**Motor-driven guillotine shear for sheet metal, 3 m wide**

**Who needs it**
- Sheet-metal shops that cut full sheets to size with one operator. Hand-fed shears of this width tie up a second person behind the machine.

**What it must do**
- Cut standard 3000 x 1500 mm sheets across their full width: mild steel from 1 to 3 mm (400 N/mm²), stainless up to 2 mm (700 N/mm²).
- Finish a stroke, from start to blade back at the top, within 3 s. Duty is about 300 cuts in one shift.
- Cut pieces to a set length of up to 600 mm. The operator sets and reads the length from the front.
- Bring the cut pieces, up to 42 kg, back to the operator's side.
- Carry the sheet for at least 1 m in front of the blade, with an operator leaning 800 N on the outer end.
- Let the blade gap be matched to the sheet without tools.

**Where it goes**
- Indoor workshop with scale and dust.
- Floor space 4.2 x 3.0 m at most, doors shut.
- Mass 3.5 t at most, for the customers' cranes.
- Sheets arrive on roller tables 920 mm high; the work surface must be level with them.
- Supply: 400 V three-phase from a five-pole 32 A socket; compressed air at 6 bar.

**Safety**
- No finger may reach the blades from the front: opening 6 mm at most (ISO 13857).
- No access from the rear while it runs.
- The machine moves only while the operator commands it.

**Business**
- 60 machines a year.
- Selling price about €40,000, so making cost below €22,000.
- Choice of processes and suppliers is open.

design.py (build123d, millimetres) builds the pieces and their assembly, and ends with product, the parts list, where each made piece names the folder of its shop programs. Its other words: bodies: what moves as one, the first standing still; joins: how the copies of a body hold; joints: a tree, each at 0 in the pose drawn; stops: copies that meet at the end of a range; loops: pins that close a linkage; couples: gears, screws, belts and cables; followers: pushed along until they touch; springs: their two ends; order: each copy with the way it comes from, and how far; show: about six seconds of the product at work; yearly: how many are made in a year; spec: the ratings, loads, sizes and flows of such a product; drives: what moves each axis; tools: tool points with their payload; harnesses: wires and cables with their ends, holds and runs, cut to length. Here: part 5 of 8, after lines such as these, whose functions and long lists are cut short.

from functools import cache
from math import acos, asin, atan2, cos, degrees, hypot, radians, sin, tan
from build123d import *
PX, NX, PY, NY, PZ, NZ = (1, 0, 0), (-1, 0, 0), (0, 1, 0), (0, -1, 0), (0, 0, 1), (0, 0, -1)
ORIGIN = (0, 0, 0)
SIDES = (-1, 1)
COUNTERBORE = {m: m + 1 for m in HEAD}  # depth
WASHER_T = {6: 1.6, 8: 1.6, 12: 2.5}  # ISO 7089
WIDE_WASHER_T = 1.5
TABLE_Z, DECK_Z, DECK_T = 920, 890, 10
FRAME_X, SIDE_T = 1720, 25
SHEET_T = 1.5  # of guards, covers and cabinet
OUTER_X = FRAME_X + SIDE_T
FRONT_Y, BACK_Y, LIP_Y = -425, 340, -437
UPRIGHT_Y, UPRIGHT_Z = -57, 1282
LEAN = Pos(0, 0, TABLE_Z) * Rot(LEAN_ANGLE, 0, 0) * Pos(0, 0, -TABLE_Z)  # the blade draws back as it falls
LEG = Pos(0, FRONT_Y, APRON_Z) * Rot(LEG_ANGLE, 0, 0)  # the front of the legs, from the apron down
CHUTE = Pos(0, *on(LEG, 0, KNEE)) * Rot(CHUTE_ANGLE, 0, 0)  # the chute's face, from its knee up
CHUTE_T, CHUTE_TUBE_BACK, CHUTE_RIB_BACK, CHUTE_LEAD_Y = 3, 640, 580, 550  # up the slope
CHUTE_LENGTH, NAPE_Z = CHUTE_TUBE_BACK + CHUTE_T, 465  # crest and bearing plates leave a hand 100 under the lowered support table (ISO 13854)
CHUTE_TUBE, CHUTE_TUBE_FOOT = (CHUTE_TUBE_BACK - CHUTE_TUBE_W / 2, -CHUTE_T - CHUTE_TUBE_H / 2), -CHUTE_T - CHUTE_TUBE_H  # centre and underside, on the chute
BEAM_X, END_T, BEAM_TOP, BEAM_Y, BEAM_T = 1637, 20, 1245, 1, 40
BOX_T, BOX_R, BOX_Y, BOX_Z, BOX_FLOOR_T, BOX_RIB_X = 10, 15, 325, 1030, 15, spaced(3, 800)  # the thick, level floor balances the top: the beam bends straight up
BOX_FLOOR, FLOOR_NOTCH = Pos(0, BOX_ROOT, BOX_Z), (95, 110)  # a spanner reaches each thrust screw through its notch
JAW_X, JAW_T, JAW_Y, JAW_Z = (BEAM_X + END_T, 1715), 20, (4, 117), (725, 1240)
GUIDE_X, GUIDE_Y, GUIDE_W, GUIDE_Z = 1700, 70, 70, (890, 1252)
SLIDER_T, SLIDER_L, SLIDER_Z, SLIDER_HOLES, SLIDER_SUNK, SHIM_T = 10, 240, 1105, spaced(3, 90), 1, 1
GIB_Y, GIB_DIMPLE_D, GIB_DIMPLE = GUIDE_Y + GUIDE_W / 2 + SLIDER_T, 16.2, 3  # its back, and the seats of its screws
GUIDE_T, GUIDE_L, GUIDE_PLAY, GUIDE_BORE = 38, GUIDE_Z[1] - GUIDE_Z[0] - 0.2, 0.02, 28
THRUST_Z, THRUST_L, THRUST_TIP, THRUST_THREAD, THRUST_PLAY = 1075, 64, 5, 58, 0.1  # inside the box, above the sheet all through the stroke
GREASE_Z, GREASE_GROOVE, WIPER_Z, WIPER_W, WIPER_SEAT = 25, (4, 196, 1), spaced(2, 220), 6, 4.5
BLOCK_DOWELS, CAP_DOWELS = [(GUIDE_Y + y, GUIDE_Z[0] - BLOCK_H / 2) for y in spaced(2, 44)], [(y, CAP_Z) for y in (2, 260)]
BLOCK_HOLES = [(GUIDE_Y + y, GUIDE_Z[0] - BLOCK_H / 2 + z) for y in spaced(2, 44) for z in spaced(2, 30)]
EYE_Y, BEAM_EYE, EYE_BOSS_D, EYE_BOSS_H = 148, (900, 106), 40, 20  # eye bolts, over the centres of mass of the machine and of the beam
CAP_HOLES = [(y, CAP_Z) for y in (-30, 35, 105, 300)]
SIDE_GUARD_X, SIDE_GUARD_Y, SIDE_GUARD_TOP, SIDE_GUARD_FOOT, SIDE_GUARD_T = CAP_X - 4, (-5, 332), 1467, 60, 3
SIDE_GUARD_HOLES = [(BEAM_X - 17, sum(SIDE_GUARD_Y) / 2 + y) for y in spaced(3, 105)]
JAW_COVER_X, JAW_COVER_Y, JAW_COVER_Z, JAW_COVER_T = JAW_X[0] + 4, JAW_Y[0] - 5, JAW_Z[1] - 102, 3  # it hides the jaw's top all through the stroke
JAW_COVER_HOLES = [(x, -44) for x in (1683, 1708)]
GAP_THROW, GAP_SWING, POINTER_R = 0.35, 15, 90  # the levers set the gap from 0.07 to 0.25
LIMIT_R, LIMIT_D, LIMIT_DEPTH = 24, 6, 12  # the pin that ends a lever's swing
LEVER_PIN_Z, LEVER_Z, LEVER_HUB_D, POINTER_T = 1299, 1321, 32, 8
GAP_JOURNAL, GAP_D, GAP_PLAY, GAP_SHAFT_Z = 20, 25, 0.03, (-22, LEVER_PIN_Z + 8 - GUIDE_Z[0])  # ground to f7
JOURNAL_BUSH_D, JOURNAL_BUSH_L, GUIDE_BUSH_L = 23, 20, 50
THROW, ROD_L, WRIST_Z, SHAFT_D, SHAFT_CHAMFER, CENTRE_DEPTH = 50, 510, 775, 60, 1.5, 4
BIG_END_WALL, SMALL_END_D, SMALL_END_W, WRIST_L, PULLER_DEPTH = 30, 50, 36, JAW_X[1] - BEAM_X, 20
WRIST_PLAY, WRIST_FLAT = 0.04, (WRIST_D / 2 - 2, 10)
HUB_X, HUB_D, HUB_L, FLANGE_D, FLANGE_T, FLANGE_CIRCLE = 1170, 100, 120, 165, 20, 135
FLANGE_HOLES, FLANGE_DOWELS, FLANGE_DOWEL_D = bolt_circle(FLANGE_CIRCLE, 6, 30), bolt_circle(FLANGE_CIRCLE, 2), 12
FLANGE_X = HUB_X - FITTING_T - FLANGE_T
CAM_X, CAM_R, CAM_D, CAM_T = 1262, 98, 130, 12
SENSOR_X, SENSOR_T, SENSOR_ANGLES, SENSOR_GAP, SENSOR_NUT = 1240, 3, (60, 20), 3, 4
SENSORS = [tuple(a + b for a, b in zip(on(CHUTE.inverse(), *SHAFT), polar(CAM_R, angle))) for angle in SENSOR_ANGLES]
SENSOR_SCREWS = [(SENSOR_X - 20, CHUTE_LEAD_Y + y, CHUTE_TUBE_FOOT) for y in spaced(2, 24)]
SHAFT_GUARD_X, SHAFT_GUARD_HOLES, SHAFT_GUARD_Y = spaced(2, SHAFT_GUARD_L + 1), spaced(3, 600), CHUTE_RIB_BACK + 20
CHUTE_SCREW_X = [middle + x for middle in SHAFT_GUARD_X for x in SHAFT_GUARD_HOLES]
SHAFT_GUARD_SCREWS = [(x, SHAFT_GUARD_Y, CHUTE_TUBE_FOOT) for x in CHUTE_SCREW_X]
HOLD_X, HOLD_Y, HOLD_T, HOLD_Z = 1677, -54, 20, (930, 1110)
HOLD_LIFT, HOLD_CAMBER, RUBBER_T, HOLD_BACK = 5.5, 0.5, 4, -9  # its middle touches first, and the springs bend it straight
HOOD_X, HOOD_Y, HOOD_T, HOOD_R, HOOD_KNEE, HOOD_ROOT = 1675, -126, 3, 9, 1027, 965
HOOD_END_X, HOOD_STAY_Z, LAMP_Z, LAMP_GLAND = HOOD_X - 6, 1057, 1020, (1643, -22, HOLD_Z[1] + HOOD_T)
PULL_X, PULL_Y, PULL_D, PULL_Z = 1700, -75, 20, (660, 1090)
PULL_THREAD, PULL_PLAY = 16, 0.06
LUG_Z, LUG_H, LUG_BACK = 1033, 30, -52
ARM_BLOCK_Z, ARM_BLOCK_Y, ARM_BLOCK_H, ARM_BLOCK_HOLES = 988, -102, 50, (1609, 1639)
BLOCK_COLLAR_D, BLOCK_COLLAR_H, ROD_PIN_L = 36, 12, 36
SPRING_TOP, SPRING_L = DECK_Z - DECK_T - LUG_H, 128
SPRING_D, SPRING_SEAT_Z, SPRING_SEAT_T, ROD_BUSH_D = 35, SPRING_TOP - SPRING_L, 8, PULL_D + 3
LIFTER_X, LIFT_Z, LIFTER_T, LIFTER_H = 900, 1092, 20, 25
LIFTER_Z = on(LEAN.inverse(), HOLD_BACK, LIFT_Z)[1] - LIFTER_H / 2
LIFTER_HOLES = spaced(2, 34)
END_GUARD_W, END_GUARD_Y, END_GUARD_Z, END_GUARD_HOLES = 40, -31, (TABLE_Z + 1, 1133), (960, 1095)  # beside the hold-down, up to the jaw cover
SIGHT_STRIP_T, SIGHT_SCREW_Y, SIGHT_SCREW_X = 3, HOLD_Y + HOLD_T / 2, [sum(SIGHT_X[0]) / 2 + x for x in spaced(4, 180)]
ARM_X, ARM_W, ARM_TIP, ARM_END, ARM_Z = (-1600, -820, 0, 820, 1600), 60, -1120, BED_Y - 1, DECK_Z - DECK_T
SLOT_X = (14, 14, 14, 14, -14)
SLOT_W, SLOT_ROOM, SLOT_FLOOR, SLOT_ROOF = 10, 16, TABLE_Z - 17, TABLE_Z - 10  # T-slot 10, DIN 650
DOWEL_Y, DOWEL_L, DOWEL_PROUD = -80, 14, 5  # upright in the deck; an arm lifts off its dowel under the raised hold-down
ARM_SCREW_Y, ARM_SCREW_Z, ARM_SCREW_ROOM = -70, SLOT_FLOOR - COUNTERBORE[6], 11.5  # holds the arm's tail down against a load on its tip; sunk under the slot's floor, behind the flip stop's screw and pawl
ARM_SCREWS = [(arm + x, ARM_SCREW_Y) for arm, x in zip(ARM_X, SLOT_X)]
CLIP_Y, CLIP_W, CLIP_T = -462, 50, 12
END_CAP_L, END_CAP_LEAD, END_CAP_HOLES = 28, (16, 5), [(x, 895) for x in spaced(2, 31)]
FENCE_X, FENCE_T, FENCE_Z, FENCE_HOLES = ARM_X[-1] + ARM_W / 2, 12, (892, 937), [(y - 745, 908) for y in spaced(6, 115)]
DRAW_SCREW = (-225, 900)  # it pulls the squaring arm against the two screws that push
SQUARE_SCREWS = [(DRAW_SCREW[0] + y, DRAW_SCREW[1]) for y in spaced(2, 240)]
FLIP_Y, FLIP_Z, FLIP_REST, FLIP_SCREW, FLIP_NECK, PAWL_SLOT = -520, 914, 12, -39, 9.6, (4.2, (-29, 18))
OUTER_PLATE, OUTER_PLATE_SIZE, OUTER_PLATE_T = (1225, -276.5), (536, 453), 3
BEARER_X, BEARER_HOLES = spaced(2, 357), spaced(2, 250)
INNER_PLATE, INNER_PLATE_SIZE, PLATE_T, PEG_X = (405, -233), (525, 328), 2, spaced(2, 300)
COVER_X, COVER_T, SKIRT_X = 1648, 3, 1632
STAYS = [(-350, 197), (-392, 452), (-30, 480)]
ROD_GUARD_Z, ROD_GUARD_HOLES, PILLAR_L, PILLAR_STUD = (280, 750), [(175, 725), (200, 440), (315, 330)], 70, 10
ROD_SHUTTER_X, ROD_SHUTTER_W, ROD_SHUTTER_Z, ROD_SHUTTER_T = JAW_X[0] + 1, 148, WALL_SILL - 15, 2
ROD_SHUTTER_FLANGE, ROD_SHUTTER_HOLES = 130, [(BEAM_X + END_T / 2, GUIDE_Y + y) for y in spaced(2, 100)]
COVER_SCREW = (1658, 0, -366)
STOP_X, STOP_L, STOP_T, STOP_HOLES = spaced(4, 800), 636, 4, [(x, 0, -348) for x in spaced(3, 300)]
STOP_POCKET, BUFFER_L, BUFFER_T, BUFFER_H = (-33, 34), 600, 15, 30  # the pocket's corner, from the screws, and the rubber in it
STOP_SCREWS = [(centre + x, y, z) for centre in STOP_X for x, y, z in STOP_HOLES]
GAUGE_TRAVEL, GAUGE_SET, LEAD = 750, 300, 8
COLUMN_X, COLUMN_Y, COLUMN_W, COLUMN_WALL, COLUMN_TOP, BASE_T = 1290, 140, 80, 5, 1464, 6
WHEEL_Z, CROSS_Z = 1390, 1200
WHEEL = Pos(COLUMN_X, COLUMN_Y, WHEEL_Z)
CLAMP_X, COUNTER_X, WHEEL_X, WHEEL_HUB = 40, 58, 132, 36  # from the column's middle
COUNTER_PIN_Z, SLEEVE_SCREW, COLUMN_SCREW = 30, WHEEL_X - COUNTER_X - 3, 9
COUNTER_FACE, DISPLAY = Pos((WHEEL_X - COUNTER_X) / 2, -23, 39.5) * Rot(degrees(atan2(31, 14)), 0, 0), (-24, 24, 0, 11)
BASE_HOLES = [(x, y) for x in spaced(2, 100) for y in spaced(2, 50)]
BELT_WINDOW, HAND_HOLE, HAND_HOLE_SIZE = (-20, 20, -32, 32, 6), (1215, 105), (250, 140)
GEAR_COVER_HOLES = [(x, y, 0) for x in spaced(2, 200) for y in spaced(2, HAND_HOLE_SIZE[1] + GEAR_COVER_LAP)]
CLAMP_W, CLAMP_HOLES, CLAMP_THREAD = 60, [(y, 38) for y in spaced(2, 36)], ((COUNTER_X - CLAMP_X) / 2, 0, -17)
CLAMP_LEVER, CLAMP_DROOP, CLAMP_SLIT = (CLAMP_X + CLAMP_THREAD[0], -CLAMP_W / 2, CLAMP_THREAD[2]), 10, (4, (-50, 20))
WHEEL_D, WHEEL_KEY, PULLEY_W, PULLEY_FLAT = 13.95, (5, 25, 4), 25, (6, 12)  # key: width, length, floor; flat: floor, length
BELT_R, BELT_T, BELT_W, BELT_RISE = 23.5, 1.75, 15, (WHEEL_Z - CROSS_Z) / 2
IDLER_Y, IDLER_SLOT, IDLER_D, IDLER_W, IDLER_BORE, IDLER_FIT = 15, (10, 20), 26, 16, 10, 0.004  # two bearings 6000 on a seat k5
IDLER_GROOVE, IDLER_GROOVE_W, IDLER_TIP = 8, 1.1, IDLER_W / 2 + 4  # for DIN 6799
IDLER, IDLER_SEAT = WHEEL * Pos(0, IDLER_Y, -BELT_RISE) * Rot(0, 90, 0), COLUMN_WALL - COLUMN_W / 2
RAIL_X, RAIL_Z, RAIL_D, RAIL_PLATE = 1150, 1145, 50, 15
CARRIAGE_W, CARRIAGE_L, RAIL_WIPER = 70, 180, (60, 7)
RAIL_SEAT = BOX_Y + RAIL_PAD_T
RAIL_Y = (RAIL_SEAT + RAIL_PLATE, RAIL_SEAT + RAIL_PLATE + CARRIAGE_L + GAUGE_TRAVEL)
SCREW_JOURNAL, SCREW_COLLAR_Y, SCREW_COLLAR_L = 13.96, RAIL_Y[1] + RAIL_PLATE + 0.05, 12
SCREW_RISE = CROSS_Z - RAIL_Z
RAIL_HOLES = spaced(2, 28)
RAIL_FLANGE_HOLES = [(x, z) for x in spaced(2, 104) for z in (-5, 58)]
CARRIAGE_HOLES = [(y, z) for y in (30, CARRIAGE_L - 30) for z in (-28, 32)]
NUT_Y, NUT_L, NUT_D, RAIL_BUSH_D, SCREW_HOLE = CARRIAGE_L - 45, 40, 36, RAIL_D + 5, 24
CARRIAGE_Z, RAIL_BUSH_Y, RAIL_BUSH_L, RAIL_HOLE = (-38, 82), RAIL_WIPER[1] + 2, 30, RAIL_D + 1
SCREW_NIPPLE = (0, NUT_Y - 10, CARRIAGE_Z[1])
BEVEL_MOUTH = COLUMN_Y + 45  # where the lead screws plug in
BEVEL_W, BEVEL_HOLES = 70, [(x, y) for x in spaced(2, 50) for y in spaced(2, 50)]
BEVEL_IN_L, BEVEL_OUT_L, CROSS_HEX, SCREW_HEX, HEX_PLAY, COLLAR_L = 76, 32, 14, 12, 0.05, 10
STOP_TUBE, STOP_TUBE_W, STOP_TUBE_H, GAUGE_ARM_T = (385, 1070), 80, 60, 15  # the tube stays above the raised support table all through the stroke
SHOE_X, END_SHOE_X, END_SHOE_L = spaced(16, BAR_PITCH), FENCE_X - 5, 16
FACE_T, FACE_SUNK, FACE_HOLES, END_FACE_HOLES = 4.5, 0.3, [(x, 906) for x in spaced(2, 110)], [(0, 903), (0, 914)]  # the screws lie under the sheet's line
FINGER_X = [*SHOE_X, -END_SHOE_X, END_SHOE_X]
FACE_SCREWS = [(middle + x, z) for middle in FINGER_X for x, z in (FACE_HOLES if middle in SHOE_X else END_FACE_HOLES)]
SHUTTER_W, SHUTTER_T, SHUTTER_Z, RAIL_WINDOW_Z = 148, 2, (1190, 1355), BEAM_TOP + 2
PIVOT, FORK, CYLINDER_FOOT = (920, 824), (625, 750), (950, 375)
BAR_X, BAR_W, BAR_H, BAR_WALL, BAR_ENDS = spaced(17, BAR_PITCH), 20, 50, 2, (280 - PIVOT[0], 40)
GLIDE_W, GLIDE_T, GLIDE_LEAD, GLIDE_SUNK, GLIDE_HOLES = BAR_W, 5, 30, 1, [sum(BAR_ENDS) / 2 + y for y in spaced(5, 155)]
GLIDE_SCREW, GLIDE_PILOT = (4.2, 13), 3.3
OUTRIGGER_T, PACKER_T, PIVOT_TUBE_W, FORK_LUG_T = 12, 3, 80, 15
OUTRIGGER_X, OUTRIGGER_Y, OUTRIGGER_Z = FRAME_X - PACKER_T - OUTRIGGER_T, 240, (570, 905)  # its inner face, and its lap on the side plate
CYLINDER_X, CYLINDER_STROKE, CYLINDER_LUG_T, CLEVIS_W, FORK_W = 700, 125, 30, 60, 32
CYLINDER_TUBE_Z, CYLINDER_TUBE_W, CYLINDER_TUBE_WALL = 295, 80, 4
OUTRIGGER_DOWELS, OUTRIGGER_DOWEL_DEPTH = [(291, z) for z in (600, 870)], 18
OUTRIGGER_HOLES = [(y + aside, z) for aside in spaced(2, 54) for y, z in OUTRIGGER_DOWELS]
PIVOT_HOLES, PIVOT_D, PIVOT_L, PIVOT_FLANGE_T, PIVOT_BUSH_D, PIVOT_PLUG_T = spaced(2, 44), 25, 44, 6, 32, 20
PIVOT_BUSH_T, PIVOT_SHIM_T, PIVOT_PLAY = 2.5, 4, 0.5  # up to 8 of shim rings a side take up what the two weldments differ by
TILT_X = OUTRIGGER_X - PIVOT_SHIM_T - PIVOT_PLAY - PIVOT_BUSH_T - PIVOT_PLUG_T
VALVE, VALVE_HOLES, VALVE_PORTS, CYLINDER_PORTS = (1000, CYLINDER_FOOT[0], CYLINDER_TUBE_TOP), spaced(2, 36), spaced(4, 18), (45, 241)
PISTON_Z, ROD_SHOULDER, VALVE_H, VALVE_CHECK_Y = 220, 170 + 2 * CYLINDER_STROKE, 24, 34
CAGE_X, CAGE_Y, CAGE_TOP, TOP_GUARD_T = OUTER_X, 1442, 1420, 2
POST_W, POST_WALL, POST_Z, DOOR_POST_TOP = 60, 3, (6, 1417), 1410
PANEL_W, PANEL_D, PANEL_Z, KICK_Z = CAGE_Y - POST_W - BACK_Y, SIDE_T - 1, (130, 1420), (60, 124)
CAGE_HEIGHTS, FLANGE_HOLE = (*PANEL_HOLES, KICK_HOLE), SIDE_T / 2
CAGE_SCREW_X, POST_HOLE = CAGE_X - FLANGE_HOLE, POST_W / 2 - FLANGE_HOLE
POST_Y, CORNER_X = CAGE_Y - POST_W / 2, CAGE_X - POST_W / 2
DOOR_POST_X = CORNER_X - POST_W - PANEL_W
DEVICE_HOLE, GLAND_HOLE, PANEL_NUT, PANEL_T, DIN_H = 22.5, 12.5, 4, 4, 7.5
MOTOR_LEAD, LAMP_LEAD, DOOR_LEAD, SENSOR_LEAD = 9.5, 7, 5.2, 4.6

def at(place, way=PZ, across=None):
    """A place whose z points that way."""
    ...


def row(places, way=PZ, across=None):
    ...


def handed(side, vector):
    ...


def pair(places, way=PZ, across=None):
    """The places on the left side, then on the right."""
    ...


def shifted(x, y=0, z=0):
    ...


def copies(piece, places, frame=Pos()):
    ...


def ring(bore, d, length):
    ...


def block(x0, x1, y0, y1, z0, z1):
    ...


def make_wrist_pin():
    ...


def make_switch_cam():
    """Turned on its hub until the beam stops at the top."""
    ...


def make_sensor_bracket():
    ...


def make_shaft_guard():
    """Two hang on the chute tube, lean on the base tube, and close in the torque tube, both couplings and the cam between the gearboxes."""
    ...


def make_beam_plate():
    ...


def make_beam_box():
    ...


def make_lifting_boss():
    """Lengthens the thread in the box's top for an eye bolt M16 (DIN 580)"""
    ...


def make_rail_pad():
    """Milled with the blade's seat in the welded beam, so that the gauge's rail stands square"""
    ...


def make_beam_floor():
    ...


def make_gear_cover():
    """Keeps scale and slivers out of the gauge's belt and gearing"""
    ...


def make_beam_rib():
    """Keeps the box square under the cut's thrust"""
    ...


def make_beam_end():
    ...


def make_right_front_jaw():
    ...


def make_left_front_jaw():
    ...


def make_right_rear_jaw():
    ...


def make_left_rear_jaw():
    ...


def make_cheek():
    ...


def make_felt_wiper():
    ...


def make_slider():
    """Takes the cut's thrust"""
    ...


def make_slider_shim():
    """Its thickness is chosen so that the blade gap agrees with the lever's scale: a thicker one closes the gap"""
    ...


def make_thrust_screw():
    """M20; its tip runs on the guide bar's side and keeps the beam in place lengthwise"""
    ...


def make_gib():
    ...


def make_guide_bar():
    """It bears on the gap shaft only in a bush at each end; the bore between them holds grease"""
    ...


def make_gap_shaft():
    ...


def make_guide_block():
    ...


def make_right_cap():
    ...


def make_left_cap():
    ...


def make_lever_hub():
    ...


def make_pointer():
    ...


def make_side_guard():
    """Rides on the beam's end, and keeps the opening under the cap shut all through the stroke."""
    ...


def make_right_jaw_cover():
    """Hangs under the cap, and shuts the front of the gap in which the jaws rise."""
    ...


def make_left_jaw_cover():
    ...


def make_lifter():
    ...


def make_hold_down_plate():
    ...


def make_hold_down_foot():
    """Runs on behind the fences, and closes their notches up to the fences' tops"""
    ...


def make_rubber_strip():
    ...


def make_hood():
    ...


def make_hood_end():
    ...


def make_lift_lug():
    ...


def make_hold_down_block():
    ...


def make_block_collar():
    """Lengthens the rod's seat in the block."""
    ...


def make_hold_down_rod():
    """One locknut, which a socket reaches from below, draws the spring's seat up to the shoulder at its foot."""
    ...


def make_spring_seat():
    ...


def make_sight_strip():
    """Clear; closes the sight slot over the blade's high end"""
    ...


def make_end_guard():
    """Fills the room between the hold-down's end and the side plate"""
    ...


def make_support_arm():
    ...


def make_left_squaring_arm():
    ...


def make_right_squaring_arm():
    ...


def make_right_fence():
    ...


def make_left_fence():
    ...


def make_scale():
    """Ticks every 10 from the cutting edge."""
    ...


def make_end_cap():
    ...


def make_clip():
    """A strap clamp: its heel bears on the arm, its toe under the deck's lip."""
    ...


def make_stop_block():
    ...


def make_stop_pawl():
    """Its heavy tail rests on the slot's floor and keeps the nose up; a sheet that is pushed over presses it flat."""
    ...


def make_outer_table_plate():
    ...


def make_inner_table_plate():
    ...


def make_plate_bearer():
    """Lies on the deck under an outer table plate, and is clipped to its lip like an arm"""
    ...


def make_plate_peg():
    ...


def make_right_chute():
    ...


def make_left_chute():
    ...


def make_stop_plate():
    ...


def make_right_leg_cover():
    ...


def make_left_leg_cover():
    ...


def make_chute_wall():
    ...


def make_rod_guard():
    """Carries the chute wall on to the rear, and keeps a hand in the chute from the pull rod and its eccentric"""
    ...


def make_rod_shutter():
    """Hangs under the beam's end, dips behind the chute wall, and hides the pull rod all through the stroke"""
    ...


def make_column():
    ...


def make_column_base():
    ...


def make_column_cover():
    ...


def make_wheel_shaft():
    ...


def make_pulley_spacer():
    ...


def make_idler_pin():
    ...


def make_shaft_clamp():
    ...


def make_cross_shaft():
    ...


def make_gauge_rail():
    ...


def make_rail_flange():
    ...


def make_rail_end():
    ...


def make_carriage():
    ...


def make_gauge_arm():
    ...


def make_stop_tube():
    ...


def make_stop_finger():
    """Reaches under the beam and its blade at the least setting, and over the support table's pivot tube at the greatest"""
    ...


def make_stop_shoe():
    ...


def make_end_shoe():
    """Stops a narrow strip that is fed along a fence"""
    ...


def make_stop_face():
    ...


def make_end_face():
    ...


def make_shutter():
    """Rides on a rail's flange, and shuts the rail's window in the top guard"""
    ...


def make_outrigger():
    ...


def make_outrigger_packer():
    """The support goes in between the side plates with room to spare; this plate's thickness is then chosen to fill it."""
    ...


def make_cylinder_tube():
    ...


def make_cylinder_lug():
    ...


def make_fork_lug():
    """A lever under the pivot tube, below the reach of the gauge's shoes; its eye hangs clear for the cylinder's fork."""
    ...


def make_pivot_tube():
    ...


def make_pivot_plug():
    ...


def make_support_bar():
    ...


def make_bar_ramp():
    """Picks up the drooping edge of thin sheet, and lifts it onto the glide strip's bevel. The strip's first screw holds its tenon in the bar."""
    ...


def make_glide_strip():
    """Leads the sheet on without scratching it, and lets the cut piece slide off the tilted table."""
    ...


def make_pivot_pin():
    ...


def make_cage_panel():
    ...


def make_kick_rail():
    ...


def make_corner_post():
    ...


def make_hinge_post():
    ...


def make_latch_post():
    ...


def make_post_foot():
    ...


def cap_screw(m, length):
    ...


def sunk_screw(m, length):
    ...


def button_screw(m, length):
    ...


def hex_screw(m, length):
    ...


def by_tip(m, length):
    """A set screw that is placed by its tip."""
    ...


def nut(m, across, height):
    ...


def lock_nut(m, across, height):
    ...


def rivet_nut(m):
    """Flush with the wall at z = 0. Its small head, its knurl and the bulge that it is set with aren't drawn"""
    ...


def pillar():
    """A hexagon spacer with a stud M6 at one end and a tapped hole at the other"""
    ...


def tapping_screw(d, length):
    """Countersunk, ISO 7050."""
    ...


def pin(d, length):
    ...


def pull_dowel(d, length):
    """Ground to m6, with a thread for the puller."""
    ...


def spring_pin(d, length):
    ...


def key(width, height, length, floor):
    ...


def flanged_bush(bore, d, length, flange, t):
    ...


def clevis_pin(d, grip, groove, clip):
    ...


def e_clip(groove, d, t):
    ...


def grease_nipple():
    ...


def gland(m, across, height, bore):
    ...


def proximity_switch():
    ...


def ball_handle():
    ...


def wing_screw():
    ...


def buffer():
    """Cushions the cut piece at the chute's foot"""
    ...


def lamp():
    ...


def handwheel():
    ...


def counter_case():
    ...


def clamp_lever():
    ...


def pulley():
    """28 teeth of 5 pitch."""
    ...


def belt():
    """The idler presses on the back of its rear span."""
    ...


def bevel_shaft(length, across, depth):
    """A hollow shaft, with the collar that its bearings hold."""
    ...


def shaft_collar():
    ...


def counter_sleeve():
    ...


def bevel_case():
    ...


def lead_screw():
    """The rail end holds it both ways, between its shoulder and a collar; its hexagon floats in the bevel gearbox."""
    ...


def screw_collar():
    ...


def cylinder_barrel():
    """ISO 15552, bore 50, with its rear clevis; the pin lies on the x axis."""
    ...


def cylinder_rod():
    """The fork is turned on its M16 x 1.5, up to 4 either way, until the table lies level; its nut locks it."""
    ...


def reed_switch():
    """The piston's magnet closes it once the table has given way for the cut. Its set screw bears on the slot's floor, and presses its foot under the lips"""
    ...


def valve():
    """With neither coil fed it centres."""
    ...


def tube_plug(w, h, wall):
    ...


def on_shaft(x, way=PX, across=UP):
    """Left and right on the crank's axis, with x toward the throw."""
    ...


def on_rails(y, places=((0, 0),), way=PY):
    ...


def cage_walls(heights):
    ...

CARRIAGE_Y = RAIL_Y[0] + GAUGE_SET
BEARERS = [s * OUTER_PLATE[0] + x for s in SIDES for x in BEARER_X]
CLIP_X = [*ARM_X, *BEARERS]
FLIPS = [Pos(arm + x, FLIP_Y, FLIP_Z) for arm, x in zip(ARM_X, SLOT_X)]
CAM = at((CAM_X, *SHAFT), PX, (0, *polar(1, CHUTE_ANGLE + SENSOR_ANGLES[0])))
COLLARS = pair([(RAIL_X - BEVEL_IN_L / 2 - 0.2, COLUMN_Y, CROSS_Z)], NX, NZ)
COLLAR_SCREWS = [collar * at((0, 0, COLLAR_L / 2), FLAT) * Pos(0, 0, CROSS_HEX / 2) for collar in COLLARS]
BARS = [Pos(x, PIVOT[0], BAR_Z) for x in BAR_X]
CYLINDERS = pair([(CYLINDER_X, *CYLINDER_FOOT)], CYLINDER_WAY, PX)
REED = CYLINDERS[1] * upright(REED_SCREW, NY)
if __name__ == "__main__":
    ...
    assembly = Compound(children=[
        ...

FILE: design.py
        *copies(cap_screw(12, 45), [place * at((*hole, 0), NZ) for place in on_shaft(FLANGE_X) for hole in FLANGE_HOLES]),  # Flange screw
        *copies(pin(FLANGE_DOWEL_D, 45), [place * Pos(*hole, 0) for place in on_shaft(FLANGE_X) for hole in FLANGE_DOWELS]),  # Flange dowel
        CAM * make_switch_cam(),  # Switch cam-1
        CAM * at((-HUB_D / 2, 0, CAM_T / 2), NX) * by_tip(6, 16),  # Cam screw-1
        CHUTE * Pos(SENSOR_X, CHUTE_LEAD_Y, CHUTE_TUBE_FOOT) * make_sensor_bracket(),  # Sensor bracket-1
        *copies(button_screw(6, 16), row([(x, y, z - SENSOR_T) for x, y, z in SENSOR_SCREWS], NZ), CHUTE),  # Sensor screw
        *copies(proximity_switch(), row([(CAM_X - SENSOR_GAP, *place) for place in SENSORS], PX), CHUTE),  # Crank sensor
        *copies(nut(18, 24, SENSOR_NUT), row([(SENSOR_X + x, *place) for x in (-SENSOR_NUT, SENSOR_T) for place in SENSORS], PX), CHUTE),  # Sensor nut
        *copies(make_shaft_guard(), [Pos(x, 0, 0) for x in SHAFT_GUARD_X]),  # Shaft guard
        *copies(button_screw(6, 16), row([(x, y, z - SHEET_T) for x, y, z in SHAFT_GUARD_SCREWS], NZ), CHUTE),  # Shaft guard screw

        LEAN * make_beam_plate(),  # Beam plate-1
        Pos() * make_beam_box(),  # Beam box-1
        *copies(make_lifting_boss(), shifted(*BEAM_EYE, BEAM_TOP - BOX_T - EYE_BOSS_H)),  # Lifting boss
        BOX_FLOOR * make_beam_floor(),  # Beam floor-1
        *copies(make_gear_cover(), shifted(*HAND_HOLE), BOX_FLOOR),  # Gear cover
        *copies(button_screw(5, 10), [place * at((x, y, -SHEET_T), NZ) for place in shifted(*HAND_HOLE) for x, y, _ in GEAR_COVER_HOLES], BOX_FLOOR),  # Gear cover screw
        *copies(make_beam_rib(), [Pos(x, 0, 0) for x in BOX_RIB_X]),  # Beam rib
        *copies(make_beam_end(), shifted(BEAM_X + END_T / 2), LEAN),  # Beam end
        LEAN * Pos(-GUIDE_X, JAW_Y[0] + JAW_T, SLIDER_Z) * make_left_front_jaw(),  # Left front jaw-1
        LEAN * Pos(GUIDE_X, JAW_Y[0] + JAW_T, SLIDER_Z) * make_right_front_jaw(),  # Right front jaw-1
        LEAN * Pos(-GUIDE_X, JAW_Y[1] + JAW_T, SLIDER_Z) * make_left_rear_jaw(),  # Left rear jaw-1
        LEAN * Pos(GUIDE_X, JAW_Y[1] + JAW_T, SLIDER_Z) * make_right_rear_jaw(),  # Right rear jaw-1
        *copies(make_cheek(), shifted(JAW_X[1] - END_T / 2, GUIDE_Y, WRIST_Z), LEAN),  # Cheek
        *copies(make_wrist_pin(), pair([(BEAM_X, GUIDE_Y, WRIST_Z)], PX, NZ), LEAN),  # Wrist pin
        *copies(by_tip(8, 30), pair([(BEAM_X + END_T / 2, GUIDE_Y, WRIST_Z - WRIST_FLAT[0])], NZ), LEAN),  # Wrist screw
        *copies(make_rod_shutter(), [Pos(s * ROD_SHUTTER_X, GUIDE_Y, JAW_Z[0]) * Rot(0, 0, 90 - 90 * s) for s in SIDES], LEAN),  # Rod shutter
        *copies(button_screw(5, 12), pair([(*hole, JAW_Z[0] - ROD_SHUTTER_T) for hole in ROD_SHUTTER_HOLES], NZ), LEAN),  # Rod shutter screw
        *copies(make_slider_shim(), shifted(GUIDE_X, GUIDE_Y - GUIDE_W / 2 - SLIDER_T, SLIDER_Z), LEAN),  # Slider shim
        *copies(make_slider(), shifted(GUIDE_X, GUIDE_Y - GUIDE_W / 2, SLIDER_Z), LEAN),  # Slider
        *copies(sunk_screw(6, 20), pair([(GUIDE_X, GUIDE_Y - GUIDE_W / 2 - SLIDER_SUNK, SLIDER_Z + z) for z in SLIDER_HOLES], PY), LEAN),  # Slider screw
        *copies(make_gib(), shifted(GUIDE_X, GIB_Y, SLIDER_Z), LEAN),  # Gib
        *copies(by_tip(16, 35), pair([(GUIDE_X, GIB_Y - GIB_DIMPLE, SLIDER_Z + z) for z in SLIDER_HOLES], PY), LEAN),  # Gib screw
        *copies(nut(16, 24, 8), pair([(GUIDE_X, JAW_Y[1] + JAW_T, SLIDER_Z + z) for z in SLIDER_HOLES], PY, PX), LEAN),  # Gib nut
        *copies(make_thrust_screw(), pair([(GUIDE_X + GAP_THROW - GUIDE_T / 2 - THRUST_PLAY, GUIDE_Y, THRUST_Z)], NX, PZ), LEAN),  # Thrust screw
        *copies(nut(20, 30, 10), pair([(BEAM_X, GUIDE_Y, THRUST_Z)], NX, PZ), LEAN),  # Thrust nut
        *copies(grease_nipple(), pair([(BEAM_X + PULLER_DEPTH, GUIDE_Y, WRIST_Z)], NX), LEAN),  # Grease nipple
        *copies(grease_nipple(), pair([(GUIDE_X, GIB_Y, SLIDER_Z + GREASE_Z)], PY), LEAN),  # Grease nipple
        *copies(make_felt_wiper(), pair([(GUIDE_X, GUIDE_Y - GUIDE_W / 2 - WIPER_SEAT, SLIDER_Z + z) for z in WIPER_Z], PY, PX), LEAN),  # Felt wiper
        *copies(make_felt_wiper(), pair([(GUIDE_X, GUIDE_Y + GUIDE_W / 2 + WIPER_SEAT, SLIDER_Z + z) for z in WIPER_Z], NY, PX), LEAN),  # Felt wiper
        *copies(make_lifter(), shifted(LIFTER_X, BEAM_Y, LIFTER_Z), LEAN),  # Lifter
        *copies(cap_screw(10, 25), pair([(LIFTER_X + x, BEAM_Y - LIFTER_T + COUNTERBORE[10], LIFTER_Z) for x in LIFTER_HOLES], NY), LEAN),  # Lifter screw
        *copies(make_guide_block(), shifted(GUIDE_X, GUIDE_Y, GUIDE_Z[0]), LEAN),  # Guide block
        *copies(make_gap_shaft(), [at((s * GUIDE_X, GUIDE_Y, GUIDE_Z[0]), PZ, handed(s, PX)) for s in SIDES], LEAN),  # Gap shaft
        *copies(make_guide_bar(), shifted(GUIDE_X + GAP_THROW, GUIDE_Y, GUIDE_Z[0]), LEAN),  # Guide bar
        *copies(ring(GAP_D, GUIDE_BORE, GUIDE_BUSH_L), pair([(GUIDE_X + GAP_THROW, GUIDE_Y, GUIDE_Z[0] + z) for z in (0, GUIDE_L - GUIDE_BUSH_L)]), LEAN),  # Guide bush
        *copies(ring(GAP_JOURNAL, JOURNAL_BUSH_D, JOURNAL_BUSH_L), pair([(GUIDE_X, GUIDE_Y, z) for z in (GUIDE_Z[0] - JOURNAL_BUSH_L, GUIDE_Z[1])]), LEAN),  # Journal bush
        LEAN * Pos(-GUIDE_X, GUIDE_Y, UPRIGHT_Z) * make_left_cap(),  # Left cap-1
        LEAN * Pos(GUIDE_X, GUIDE_Y, UPRIGHT_Z) * make_right_cap(),  # Right cap-1
        *copies(cap_screw(10, 35), pair([(OUTER_X - COUNTERBORE[10], *hole) for hole in BLOCK_HOLES], PX), LEAN),  # Guide block screw
        *copies(cap_screw(10, 35), pair([(OUTER_X - COUNTERBORE[10], *hole) for hole in CAP_HOLES], PX), LEAN),  # Cap screw
        *copies(pull_dowel(8, 40), pair([(OUTER_X - 1, *hole) for hole in BLOCK_DOWELS + CAP_DOWELS], NX), LEAN),  # Guide dowel
        *copies(pin(LIMIT_D, 20), shifted(GUIDE_X, GUIDE_Y - LIMIT_R, UPRIGHT_Z - LIMIT_DEPTH), LEAN),  # Limit pin
        *copies(make_lever_hub(), shifted(GUIDE_X, GUIDE_Y, UPRIGHT_Z), LEAN),  # Lever hub
        *copies(make_pointer(), shifted(GUIDE_X, GUIDE_Y, UPRIGHT_Z + 1), LEAN),  # Pointer
        *copies(spring_pin(5, LEVER_HUB_D), pair([(GUIDE_X - LEVER_HUB_D / 2, GUIDE_Y, LEVER_PIN_Z)], PX), LEAN),  # Lever pin
        *copies(ball_handle(), pair([(GUIDE_X, GUIDE_Y - LEVER_HUB_D / 2, LEVER_Z)], NY), LEAN),  # Ball handle
        *copies(wing_screw(), shifted(GUIDE_X, GUIDE_Y - POINTER_R, UPRIGHT_Z), LEAN),  # Wing screw
        *copies(make_side_guard(), [Pos(s * SIDE_GUARD_X, sum(SIDE_GUARD_Y) / 2, BEAM_TOP) * Rot(0, 0, 90 - 90 * s) for s in SIDES]),  # Side guard
        *copies(button_screw(6, 12), pair([(*hole, BEAM_TOP + SIDE_GUARD_T) for hole in SIDE_GUARD_HOLES])),  # Side guard screw
        LEAN * Pos(-GUIDE_X, 0, GUIDE_Z[1]) * make_left_jaw_cover(),  # Left jaw cover-1
        LEAN * Pos(GUIDE_X, 0, GUIDE_Z[1]) * make_right_jaw_cover(),  # Right jaw cover-1
        *copies(button_screw(6, 12), pair([(*hole, GUIDE_Z[1] - JAW_COVER_T) for hole in JAW_COVER_HOLES], NZ), LEAN),  # Jaw cover screw

        Pos(0, HOLD_Y, HOLD_Z[0]) * make_hold_down_plate(),  # Hold down plate-1
        Pos(0, HOLD_Y + HOLD_T, HOLD_Z[0]) * make_hold_down_foot(),  # Hold down foot-1
        Pos(0, HOLD_Y, HOLD_Z[0] - RUBBER_T) * make_rubber_strip(),  # Rubber strip-1
        Pos() * make_hood(),  # Hood-1
        Pos() * make_sight_strip(),  # Sight strip-1
        *copies(button_screw(4, 12), row([(x, SIGHT_SCREW_Y, HOLD_Z[1] + HOOD_T + SIGHT_STRIP_T) for x in SIGHT_SCREW_X])),  # Sight strip screw
        *copies(make_hood_end(), shifted(HOOD_END_X, HOLD_Y, HOLD_Z[1])),  # Hood end
        at((0, HOOD_Y, HOOD_STAY_Z), NY) * button_screw(6, 12),  # Hood screw-1
        *copies(make_lift_lug(), shifted(LIFTER_X, HOLD_Y + HOLD_T, LIFT_Z)),  # Lift lug
        Pos(0, HOLD_Y + HOLD_T, LAMP_Z) * lamp(),  # Cut line lamp-1
        Pos(LAMP_GLAND) * gland(12, 15, 22, LAMP_LEAD),  # Lamp gland-1
        Pos(LAMP_GLAND) * Pos(0, 0, -HOOD_T - PANEL_NUT) * nut(12, 17, PANEL_NUT),  # Lamp nut-1
        *copies(make_hold_down_block(), [Pos(s * PULL_X, PULL_Y, ARM_BLOCK_Z) * Rot(0, 90 - 90 * s, 0) for s in SIDES]),  # Hold down block
        *copies(make_block_collar(), pair([(PULL_X, PULL_Y, ARM_BLOCK_Z - ARM_BLOCK_H / 2)], NZ)),  # Block collar
        *copies(cap_screw(10, 55), pair([(x, ARM_BLOCK_Y + COUNTERBORE[10], ARM_BLOCK_Z) for x in ARM_BLOCK_HOLES], NY)),  # Block screw
        *copies(make_hold_down_rod(), shifted(PULL_X, PULL_Y, PULL_Z[0])),  # Hold down rod
        *copies(spring_pin(8, ROD_PIN_L), pair([(PULL_X - ROD_PIN_L / 2, PULL_Y, ARM_BLOCK_Z)], PX)),  # Rod pin
        *copies(ring(PULL_D, ROD_BUSH_D, LUG_H), shifted(PULL_X, PULL_Y, LUG_Z) + shifted(PULL_X, PULL_Y, SPRING_TOP)),  # Rod bush
        *copies(ring(22.4, SPRING_D, SPRING_L), shifted(PULL_X, PULL_Y, SPRING_SEAT_Z)),  # Hold down spring
        *copies(make_spring_seat(), shifted(PULL_X, PULL_Y, SPRING_SEAT_Z - SPRING_SEAT_T)),  # Spring seat
        *copies(lock_nut(PULL_THREAD, 24, 19.6), pair([(PULL_X, PULL_Y, SPRING_SEAT_Z - SPRING_SEAT_T)], NZ, PY)),  # Spring nut
        *copies(make_end_guard(), [Pos(s * FRAME_X, END_GUARD_Y, 0) * Rot(0, 0, 90 - 90 * s) for s in SIDES]),  # End guard
        *copies(cap_screw(8, 40), pair([(OUTER_X, END_GUARD_Y, z) for z in END_GUARD_HOLES], PX)),  # End guard screw

        Pos(ARM_X[0], 0, 0) * make_left_squaring_arm(),  # Left squaring arm-1
        *copies(make_support_arm(), [Pos(x, 0, 0) for x in ARM_X[1:-1]]),  # Support arm
        Pos(ARM_X[-1], 0, 0) * make_right_squaring_arm(),  # Right squaring arm-1
        *copies(pin(8, DOWEL_L), row([(x, DOWEL_Y, DECK_Z + DOWEL_PROUD - DOWEL_L) for x in ARM_X])),  # Arm dowel
        *copies(cap_screw(6, 16), row([(*hole, ARM_SCREW_Z) for hole in ARM_SCREWS])),  # Arm screw
        *copies(make_scale(), [Pos(arm - x, 0, TABLE_Z) for arm, x in zip(ARM_X, SLOT_X)]),  # Scale
        *copies(make_end_cap(), [Pos(x, ARM_TIP, ARM_Z) for x in ARM_X]),  # End cap
        *copies(sunk_screw(5, 40), row([(arm + x, ARM_TIP - END_CAP_L, z) for arm in ARM_X for x, z in END_CAP_HOLES], NY)),  # End cap screw
        Pos(-FENCE_X, 0, 0) * make_left_fence(),  # Left fence-1
        Pos(FENCE_X, 0, 0) * make_right_fence(),  # Right fence-1
        *copies(sunk_screw(6, 25), pair([(FENCE_X + FENCE_T, *hole) for hole in FENCE_HOLES], PX)),  # Fence screw
        *copies(by_tip(10, 100), pair([(FENCE_X + FENCE_T, *hole) for hole in SQUARE_SCREWS], PX)),  # Squaring screw
        *copies(nut(10, 16, 5), pair([(FRAME_X, *hole) for hole in SQUARE_SCREWS], NX, PY)),  # Squaring nut
        *copies(cap_screw(8, 130), pair([(OUTER_X, *DRAW_SCREW)], PX)),  # Draw screw
        *copies(make_stop_block(), FLIPS),  # Stop block
        *copies(make_stop_pawl(), [flip * Rot(FLIP_REST, 0, 0) for flip in FLIPS]),  # Stop pawl
        *copies(pin(3, 8), [flip * at((-4, 0, 0), PX) for flip in FLIPS]),  # Pawl pin
        *copies(by_tip(5, 16), [flip * Pos(0, FLIP_SCREW, SLOT_FLOOR - FLIP_Z) for flip in FLIPS]),  # Stop screw
        *copies(make_outer_table_plate(), pair([(*OUTER_PLATE, TABLE_Z)], NZ, PX)),  # Outer table plate
        *copies(make_plate_bearer(), [Pos(x, OUTER_PLATE[1], ARM_Z) for x in BEARERS]),  # Plate bearer
        *copies(sunk_screw(4, 12), [Pos(x, OUTER_PLATE[1] + y, TABLE_Z) for x in BEARERS for y in BEARER_HOLES]),  # Plate screw
        *copies(make_inner_table_plate(), pair([(*INNER_PLATE, TABLE_Z)], NZ, PX)),  # Inner table plate
        *copies(make_plate_peg(), pair([(INNER_PLATE[0] + x, INNER_PLATE[1], DECK_Z) for x in PEG_X])),  # Plate peg
        *copies(make_clip(), [Pos(x, CLIP_Y, ARM_Z) for x in CLIP_X]),  # Clip
        *copies(hex_screw(8, 25), row([(x, CLIP_Y, ARM_Z - CLIP_T) for x in CLIP_X], NZ)),  # Clip screw

        Pos(-COVER_X, 0, 0) * make_left_leg_cover(),  # Left leg cover-1
        Pos(COVER_X, 0, 0) * make_right_leg_cover(),  # Right leg cover-1
        *copies(make_chute_wall(), shifted(COVER_X + COVER_T / 2)),  # Chute wall
        *copies(button_screw(6, 16), pair([(COVER_X - t, *stay) for t, stay in zip((COVER_T, COVER_T, 0), STAYS)], NX)),  # Cover screw
        *copies(button_screw(6, 16), pair([COVER_SCREW], NY), LEG),  # Leg screw
        *copies(pillar(), pair([(FRAME_X, *hole) for hole in ROD_GUARD_HOLES], NX)),  # Guard pillar
        *copies(make_rod_guard(), shifted(FRAME_X - PILLAR_L - COVER_T / 2)),  # Rod guard
        *copies(button_screw(6, 12), pair([(FRAME_X - PILLAR_L - COVER_T, *hole) for hole in ROD_GUARD_HOLES], NX)),  # Rod guard screw
        Pos() * make_left_chute(),  # Left chute-1
        Pos() * make_right_chute(),  # Right chute-1
        *copies(button_screw(6, 20), row([(x, CHUTE_LENGTH, CHUTE_TUBE[1]) for x in CHUTE_SCREW_X], PY), CHUTE),  # Chute screw
        *copies(make_stop_plate(), [Pos(x, 0, STOP_HOLES[0][2]) for x in STOP_X], LEG),  # Stop plate
        *copies(buffer(), [Pos(x, STOP_POCKET[0], STOP_HOLES[0][2] + STOP_POCKET[1]) for x in STOP_X], LEG),  # Buffer
        *copies(ring(8.4, 16, WASHER_T[8]), row([(x, -STOP_T, z) for x, _, z in STOP_SCREWS], NY), LEG),  # Stop plate washer
        *copies(hex_screw(8, 25), row([(x, -STOP_T - WASHER_T[8], z) for x, _, z in STOP_SCREWS], NY), LEG),  # Stop plate screw

        WHEEL * make_column(),  # Column-1
        Pos(COLUMN_X, COLUMN_Y, BEAM_TOP) * make_column_base(),  # Column base-1
        *copies(cap_screw(6, 16), [Pos(COLUMN_X + x, COLUMN_Y + y, BEAM_TOP + BASE_T) for x, y in BASE_HOLES]),  # Column screw
        Pos(COLUMN_X, COLUMN_Y, COLUMN_TOP) * make_column_cover(),  # Column cover-1
        at((COLUMN_X, COLUMN_Y - COLUMN_W / 2 - SHEET_T, COLUMN_TOP - COLUMN_SCREW), NY) * button_screw(5, 10),  # Column cover screw-1
        *copies(flanged_bush(14, 20, COLUMN_WALL, 26, 2), pair([(COLUMN_W / 2 - COLUMN_WALL, 0, 0)], PX), WHEEL),  # Column bush
        WHEEL * at(ORIGIN, PX, PZ) * make_wheel_shaft(),  # Wheel shaft-1
        *copies(make_pulley_spacer(), pair([(PULLEY_W / 2, 0, 0)], PX), WHEEL),  # Pulley spacer
        *copies(pulley(), [at((COLUMN_X, COLUMN_Y, CROSS_Z), PX, NZ), WHEEL * at(ORIGIN, PX, PZ)]),  # Pulley
        *copies(by_tip(5, 10), [at((COLUMN_X, COLUMN_Y, CROSS_Z - PULLEY_FLAT[0]), NZ), WHEEL * Pos(0, 0, PULLEY_FLAT[0])]),  # Pulley screw
        WHEEL * Pos(0, 0, -BELT_RISE) * belt(),  # Toothed belt-1
        IDLER * make_idler_pin(),  # Idler pin-1
        *copies(ring(IDLER_BORE, 15.1, IDLER_W / 2), [Pos(0, 0, -IDLER_W / 2), Pos()], IDLER),  # Idler inner
        *copies(ring(15.7, IDLER_D, IDLER_W / 2), [Pos(0, 0, -IDLER_W / 2), Pos()], IDLER),  # Idler outer
        IDLER * Pos(0, 0, IDLER_W / 2) * e_clip(IDLER_GROOVE, 16, 1),  # Idler clip-1

        IDLER * at((0, 0, -COLUMN_W / 2), NZ) * ring(6.4, 12, WASHER_T[6]),  # Idler washer-1
        IDLER * at((0, 0, -COLUMN_W / 2 - WASHER_T[6]), NZ) * hex_screw(6, 16),  # Idler screw-1
        WHEEL * Pos(CLAMP_X, 0, 0) * make_shaft_clamp(),  # Shaft clamp-1
        *copies(cap_screw(5, 20), row([(COUNTER_X - COUNTERBORE[5], *hole) for hole in CLAMP_HOLES], PX), WHEEL),  # Clamp screw
        WHEEL * at(CLAMP_LEVER, NY, PX) * Rot(0, 0, -CLAMP_DROOP) * clamp_lever(),  # Clamp lever-1
        WHEEL * Pos(COUNTER_X, 0, 0) * counter_case(),  # Counter case-1
        WHEEL * Pos(COUNTER_X, 0, 0) * COUNTER_FACE * block(*DISPLAY, -1, -0.2),  # Counter display-1
        WHEEL * at((COUNTER_X, 0, 0), PX, PZ) * counter_sleeve(),  # Counter sleeve-1
        WHEEL * Pos(COUNTER_X + SLEEVE_SCREW, 0, WHEEL_D / 2) * by_tip(4, 4),  # Sleeve screw-1
        WHEEL * at((WHEEL_X + WHEEL_HUB / 2, 0, 0), PX, PZ) * key(WHEEL_KEY[0], *WHEEL_KEY),  # Wheel key-1
        WHEEL * at((WHEEL_X, 0, 0), PX, PZ) * handwheel(),  # Handwheel-1
        WHEEL * at((WHEEL_X + WHEEL_HUB, 0, 0), PX) * ring(5.3, 20, WIDE_WASHER_T),  # Wheel washer-1
        WHEEL * at((WHEEL_X + WHEEL_HUB + WIDE_WASHER_T, 0, 0), PX) * cap_screw(5, 12),  # Wheel screw-1
        at((0, COLUMN_Y, CROSS_Z), PX, NZ) * make_cross_shaft(),  # Cross shaft-1
        *copies(shaft_collar(), COLLARS),  # Shaft collar
        *copies(by_tip(5, 8), COLLAR_SCREWS),  # Collar screw
        *copies(bevel_case(), shifted(RAIL_X, COLUMN_Y, CROSS_Z)),  # Bevel case
        *copies(bevel_shaft(BEVEL_IN_L, CROSS_HEX, BEVEL_IN_L), pair([(RAIL_X - BEVEL_IN_L / 2, COLUMN_Y, CROSS_Z)], PX, NZ)),  # Bevel input
        *copies(bevel_shaft(BEVEL_OUT_L, SCREW_HEX, 25), on_rails(BEVEL_MOUTH - BEVEL_OUT_L, [(0, SCREW_RISE)])),  # Bevel output
        *copies(sunk_screw(6, 20), pair([(RAIL_X + x, COLUMN_Y + y, BEAM_TOP) for x, y in BEVEL_HOLES])),  # Bevel screw
        *copies(lead_screw(), on_rails(BEVEL_MOUTH, [(0, SCREW_RISE)])),  # Lead screw
        *copies(screw_collar(), on_rails(SCREW_COLLAR_Y, [(0, SCREW_RISE)])),  # End collar
        *copies(by_tip(6, 6), shifted(RAIL_X, SCREW_COLLAR_Y + SCREW_COLLAR_L / 2, CROSS_Z + SCREW_JOURNAL / 2)),  # End collar screw
        *copies(ring(20, NUT_D, NUT_L), on_rails(CARRIAGE_Y + NUT_Y, [(0, SCREW_RISE)])),  # Lead nut
        *copies(by_tip(6, 8), shifted(RAIL_X, CARRIAGE_Y + NUT_Y + NUT_L / 2, CROSS_Z + NUT_D / 2)),  # Lead nut screw
        *copies(make_rail_pad(), shifted(RAIL_X, RAIL_SEAT, RAIL_Z)),  # Rail pad
        *copies(make_rail_flange(), shifted(RAIL_X, RAIL_Y[0], RAIL_Z)),  # Rail flange
        *copies(make_shutter(), shifted(RAIL_X, RAIL_Y[0], RAIL_Z)),  # Shutter
        *copies(cap_screw(10, 30), [place * Pos(0, 0, SHUTTER_T * (place.position.Z > SHUTTER_Z[0])) for place in on_rails(RAIL_Y[0], RAIL_FLANGE_HOLES)]),  # Rail flange screw
        *copies(make_gauge_rail(), on_rails(RAIL_Y[0])),  # Gauge rail
        *copies(make_rail_end(), shifted(RAIL_X, RAIL_Y[1], RAIL_Z)),  # Rail end
        *copies(sunk_screw(12, 35), on_rails(RAIL_SEAT, [(0, z) for z in RAIL_HOLES], NY) + on_rails(RAIL_Y[1] + RAIL_PLATE, [(0, z) for z in RAIL_HOLES])),  # Rail screw
        *copies(flanged_bush(14, 20, RAIL_PLATE, 26, 2), on_rails(RAIL_Y[1], [(0, SCREW_RISE)])),  # Screw bush
        *copies(make_carriage(), shifted(RAIL_X, CARRIAGE_Y, RAIL_Z)),  # Carriage
        *copies(grease_nipple(), [place * Pos(SCREW_NIPPLE) for place in shifted(RAIL_X, CARRIAGE_Y, RAIL_Z)]),  # Grease nipple
        *copies(ring(RAIL_D, RAIL_BUSH_D, RAIL_BUSH_L), on_rails(CARRIAGE_Y + RAIL_BUSH_Y) + on_rails(CARRIAGE_Y + CARRIAGE_L - RAIL_BUSH_Y, way=NY)),  # Carriage bush
        *copies(ring(RAIL_D, *RAIL_WIPER), on_rails(CARRIAGE_Y) + on_rails(CARRIAGE_Y + CARRIAGE_L, way=NY)),  # Rail wiper
        *copies(make_gauge_arm(), shifted(RAIL_X - CARRIAGE_W / 2 - GAUGE_ARM_T / 2, CARRIAGE_Y, RAIL_Z)),  # Gauge arm
        *copies(cap_screw(8, 25), pair([(RAIL_X - CARRIAGE_W / 2 - GAUGE_ARM_T, CARRIAGE_Y + y, RAIL_Z + z) for y, z in CARRIAGE_HOLES], NX)),  # Gauge arm screw
        Pos(0, GAUGE_SET + STOP_TUBE[0], STOP_TUBE[1]) * make_stop_tube(),  # Stop tube-1
        *copies(make_stop_finger(), [Pos(x, GAUGE_SET, 0) for x in FINGER_X]),  # Stop finger
        *copies(make_stop_shoe(), [Pos(x, GAUGE_SET + FACE_T, 0) for x in SHOE_X]),  # Stop shoe
        *copies(make_end_shoe(), shifted(END_SHOE_X, GAUGE_SET + FACE_T)),  # End shoe
        *copies(make_stop_face(), [Pos(x, GAUGE_SET, 0) for x in SHOE_X]),  # Stop face
        *copies(make_end_face(), shifted(END_SHOE_X, GAUGE_SET)),  # End face
        *copies(sunk_screw(4, 10), row([(x, GAUGE_SET + FACE_SUNK, z) for x, z in FACE_SCREWS], NY)),  # Face screw

        *copies(make_outrigger(), shifted(OUTRIGGER_X + OUTRIGGER_T / 2)),  # Outrigger
        *copies(make_outrigger_packer(), shifted(FRAME_X - PACKER_T / 2)),  # Outrigger packer
        *copies(pull_dowel(8, 30), pair([(OUTRIGGER_X, *hole) for hole in OUTRIGGER_DOWELS], PX)),  # Outrigger dowel
        *copies(ring(13, 24, WASHER_T[12]), pair([(OUTRIGGER_X, *hole) for hole in OUTRIGGER_HOLES], NX)),  # Outrigger washer
        *copies(hex_screw(12, 30), pair([(OUTRIGGER_X - WASHER_T[12], *hole) for hole in OUTRIGGER_HOLES], NX)),  # Outrigger screw
        Pos(0, CYLINDER_FOOT[0], CYLINDER_TUBE_Z) * make_cylinder_tube(),  # Cylinder tube-1
        *copies(make_cylinder_lug(), shifted(CYLINDER_X, *CYLINDER_FOOT)),  # Cylinder lug
        Pos(0, *PIVOT) * make_pivot_tube(),  # Pivot tube-1
        *copies(make_pivot_plug(), shifted(TILT_X + PIVOT_PLUG_T / 2, *PIVOT)),  # Pivot plug
        *copies(flanged_bush(PIVOT_D, PIVOT_BUSH_D, PIVOT_PLUG_T, 40, PIVOT_BUSH_T), pair([(TILT_X + PIVOT_PLUG_T, *PIVOT)], NX)),  # Pivot bush
        *copies(ring(PIVOT_D, 35, PIVOT_SHIM_T), pair([(OUTRIGGER_X, *PIVOT)], NX)),  # Pivot shims
        *copies(make_pivot_pin(), pair([(OUTRIGGER_X + OUTRIGGER_T, *PIVOT)], PX, PY)),  # Pivot pin
        *copies(cap_screw(6, 16), pair([(OUTRIGGER_X + OUTRIGGER_T + PIVOT_FLANGE_T, PIVOT[0] + y, PIVOT[1]) for y in PIVOT_HOLES], PX)),  # Pivot screw
        *copies(make_support_bar(), BARS),  # Support bar
        *copies(make_glide_strip(), [place * Pos(0, 0, BAR_H / 2) for place in BARS]),  # Glide strip
        *copies(tapping_screw(*GLIDE_SCREW), [place * Pos(0, y, BAR_H / 2 + GLIDE_T - GLIDE_SUNK) for place in BARS for y in GLIDE_HOLES]),  # Glide screw
        *copies(tube_plug(BAR_W, BAR_H, BAR_WALL), [place * at((0, BAR_ENDS[1], 0), PY, PX) for place in BARS]),  # Bar plug
        *copies(make_bar_ramp(), [place * Pos(0, BAR_ENDS[0], 0) for place in BARS]),  # Bar ramp
        *copies(make_fork_lug(), shifted(CYLINDER_X, *FORK)),  # Fork lug
        *copies(cylinder_barrel(), CYLINDERS),  # Cylinder barrel
        *copies(cylinder_rod(), CYLINDERS),  # Cylinder rod
        *copies(clevis_pin(12, CLEVIS_W, 10, 1.2), pair([(CYLINDER_X - CLEVIS_W / 2, *CYLINDER_FOOT)], PX)),  # Foot pin
        *copies(e_clip(10, 20, 1.2), pair([(CYLINDER_X + CLEVIS_W / 2, *CYLINDER_FOOT)], PX, NY)),  # Foot pin clip
        *copies(clevis_pin(16, FORK_W, 12, 1.3), pair([(CYLINDER_X - FORK_W / 2, *FORK)], PX)),  # Fork pin
        *copies(e_clip(12, 23, 1.3), pair([(CYLINDER_X + FORK_W / 2, *FORK)], PX, NY)),  # Fork pin clip
        REED * reed_switch(),  # Table sensor-1
        REED * by_tip(3, 8),  # Table sensor screw-1
        Pos(VALVE) * valve(),  # Valve-1
        *copies(cap_screw(4, 30), [Pos(x, 0, VALVE_H) for x in VALVE_HOLES], Pos(VALVE)),  # Valve screw

        *copies(make_cage_panel(), cage_walls(PANEL_Z)),  # Cage panel
        *copies(make_kick_rail(), cage_walls(KICK_Z)),  # Kick rail
        *copies(make_corner_post(), [Pos(-CORNER_X, POST_Y, 0) * Rot(0, 0, 90), Pos(CORNER_X, POST_Y, 0)]),  # Corner post
        Pos(-DOOR_POST_X, POST_Y, 0) * make_hinge_post(),  # Hinge post-1
        Pos(DOOR_POST_X, POST_Y, 0) * make_latch_post(),  # Latch post-1
        *copies(make_post_foot(), shifted(CORNER_X, POST_Y) + shifted(DOOR_POST_X, POST_Y)),  # Post foot
        *copies(tube_plug(POST_W, POST_W, POST_WALL), shifted(CORNER_X, POST_Y, POST_Z[1]) + shifted(DOOR_POST_X, POST_Y, DOOR_POST_TOP)),  # Post cap
        *copies(rivet_nut(6), pair([(CAGE_SCREW_X, BACK_Y + PANEL_W, z) for z in CAGE_HEIGHTS], NY)),  # Cage nut
        *copies(rivet_nut(6), pair([(CAGE_X - POST_W, POST_Y + POST_HOLE, z) for z in CAGE_HEIGHTS], NX)),  # Cage nut
        *copies(rivet_nut(6), pair([(DOOR_POST_X + POST_W / 2, POST_Y + POST_HOLE, z) for z in CAGE_HEIGHTS], PX)),  # Cage nut
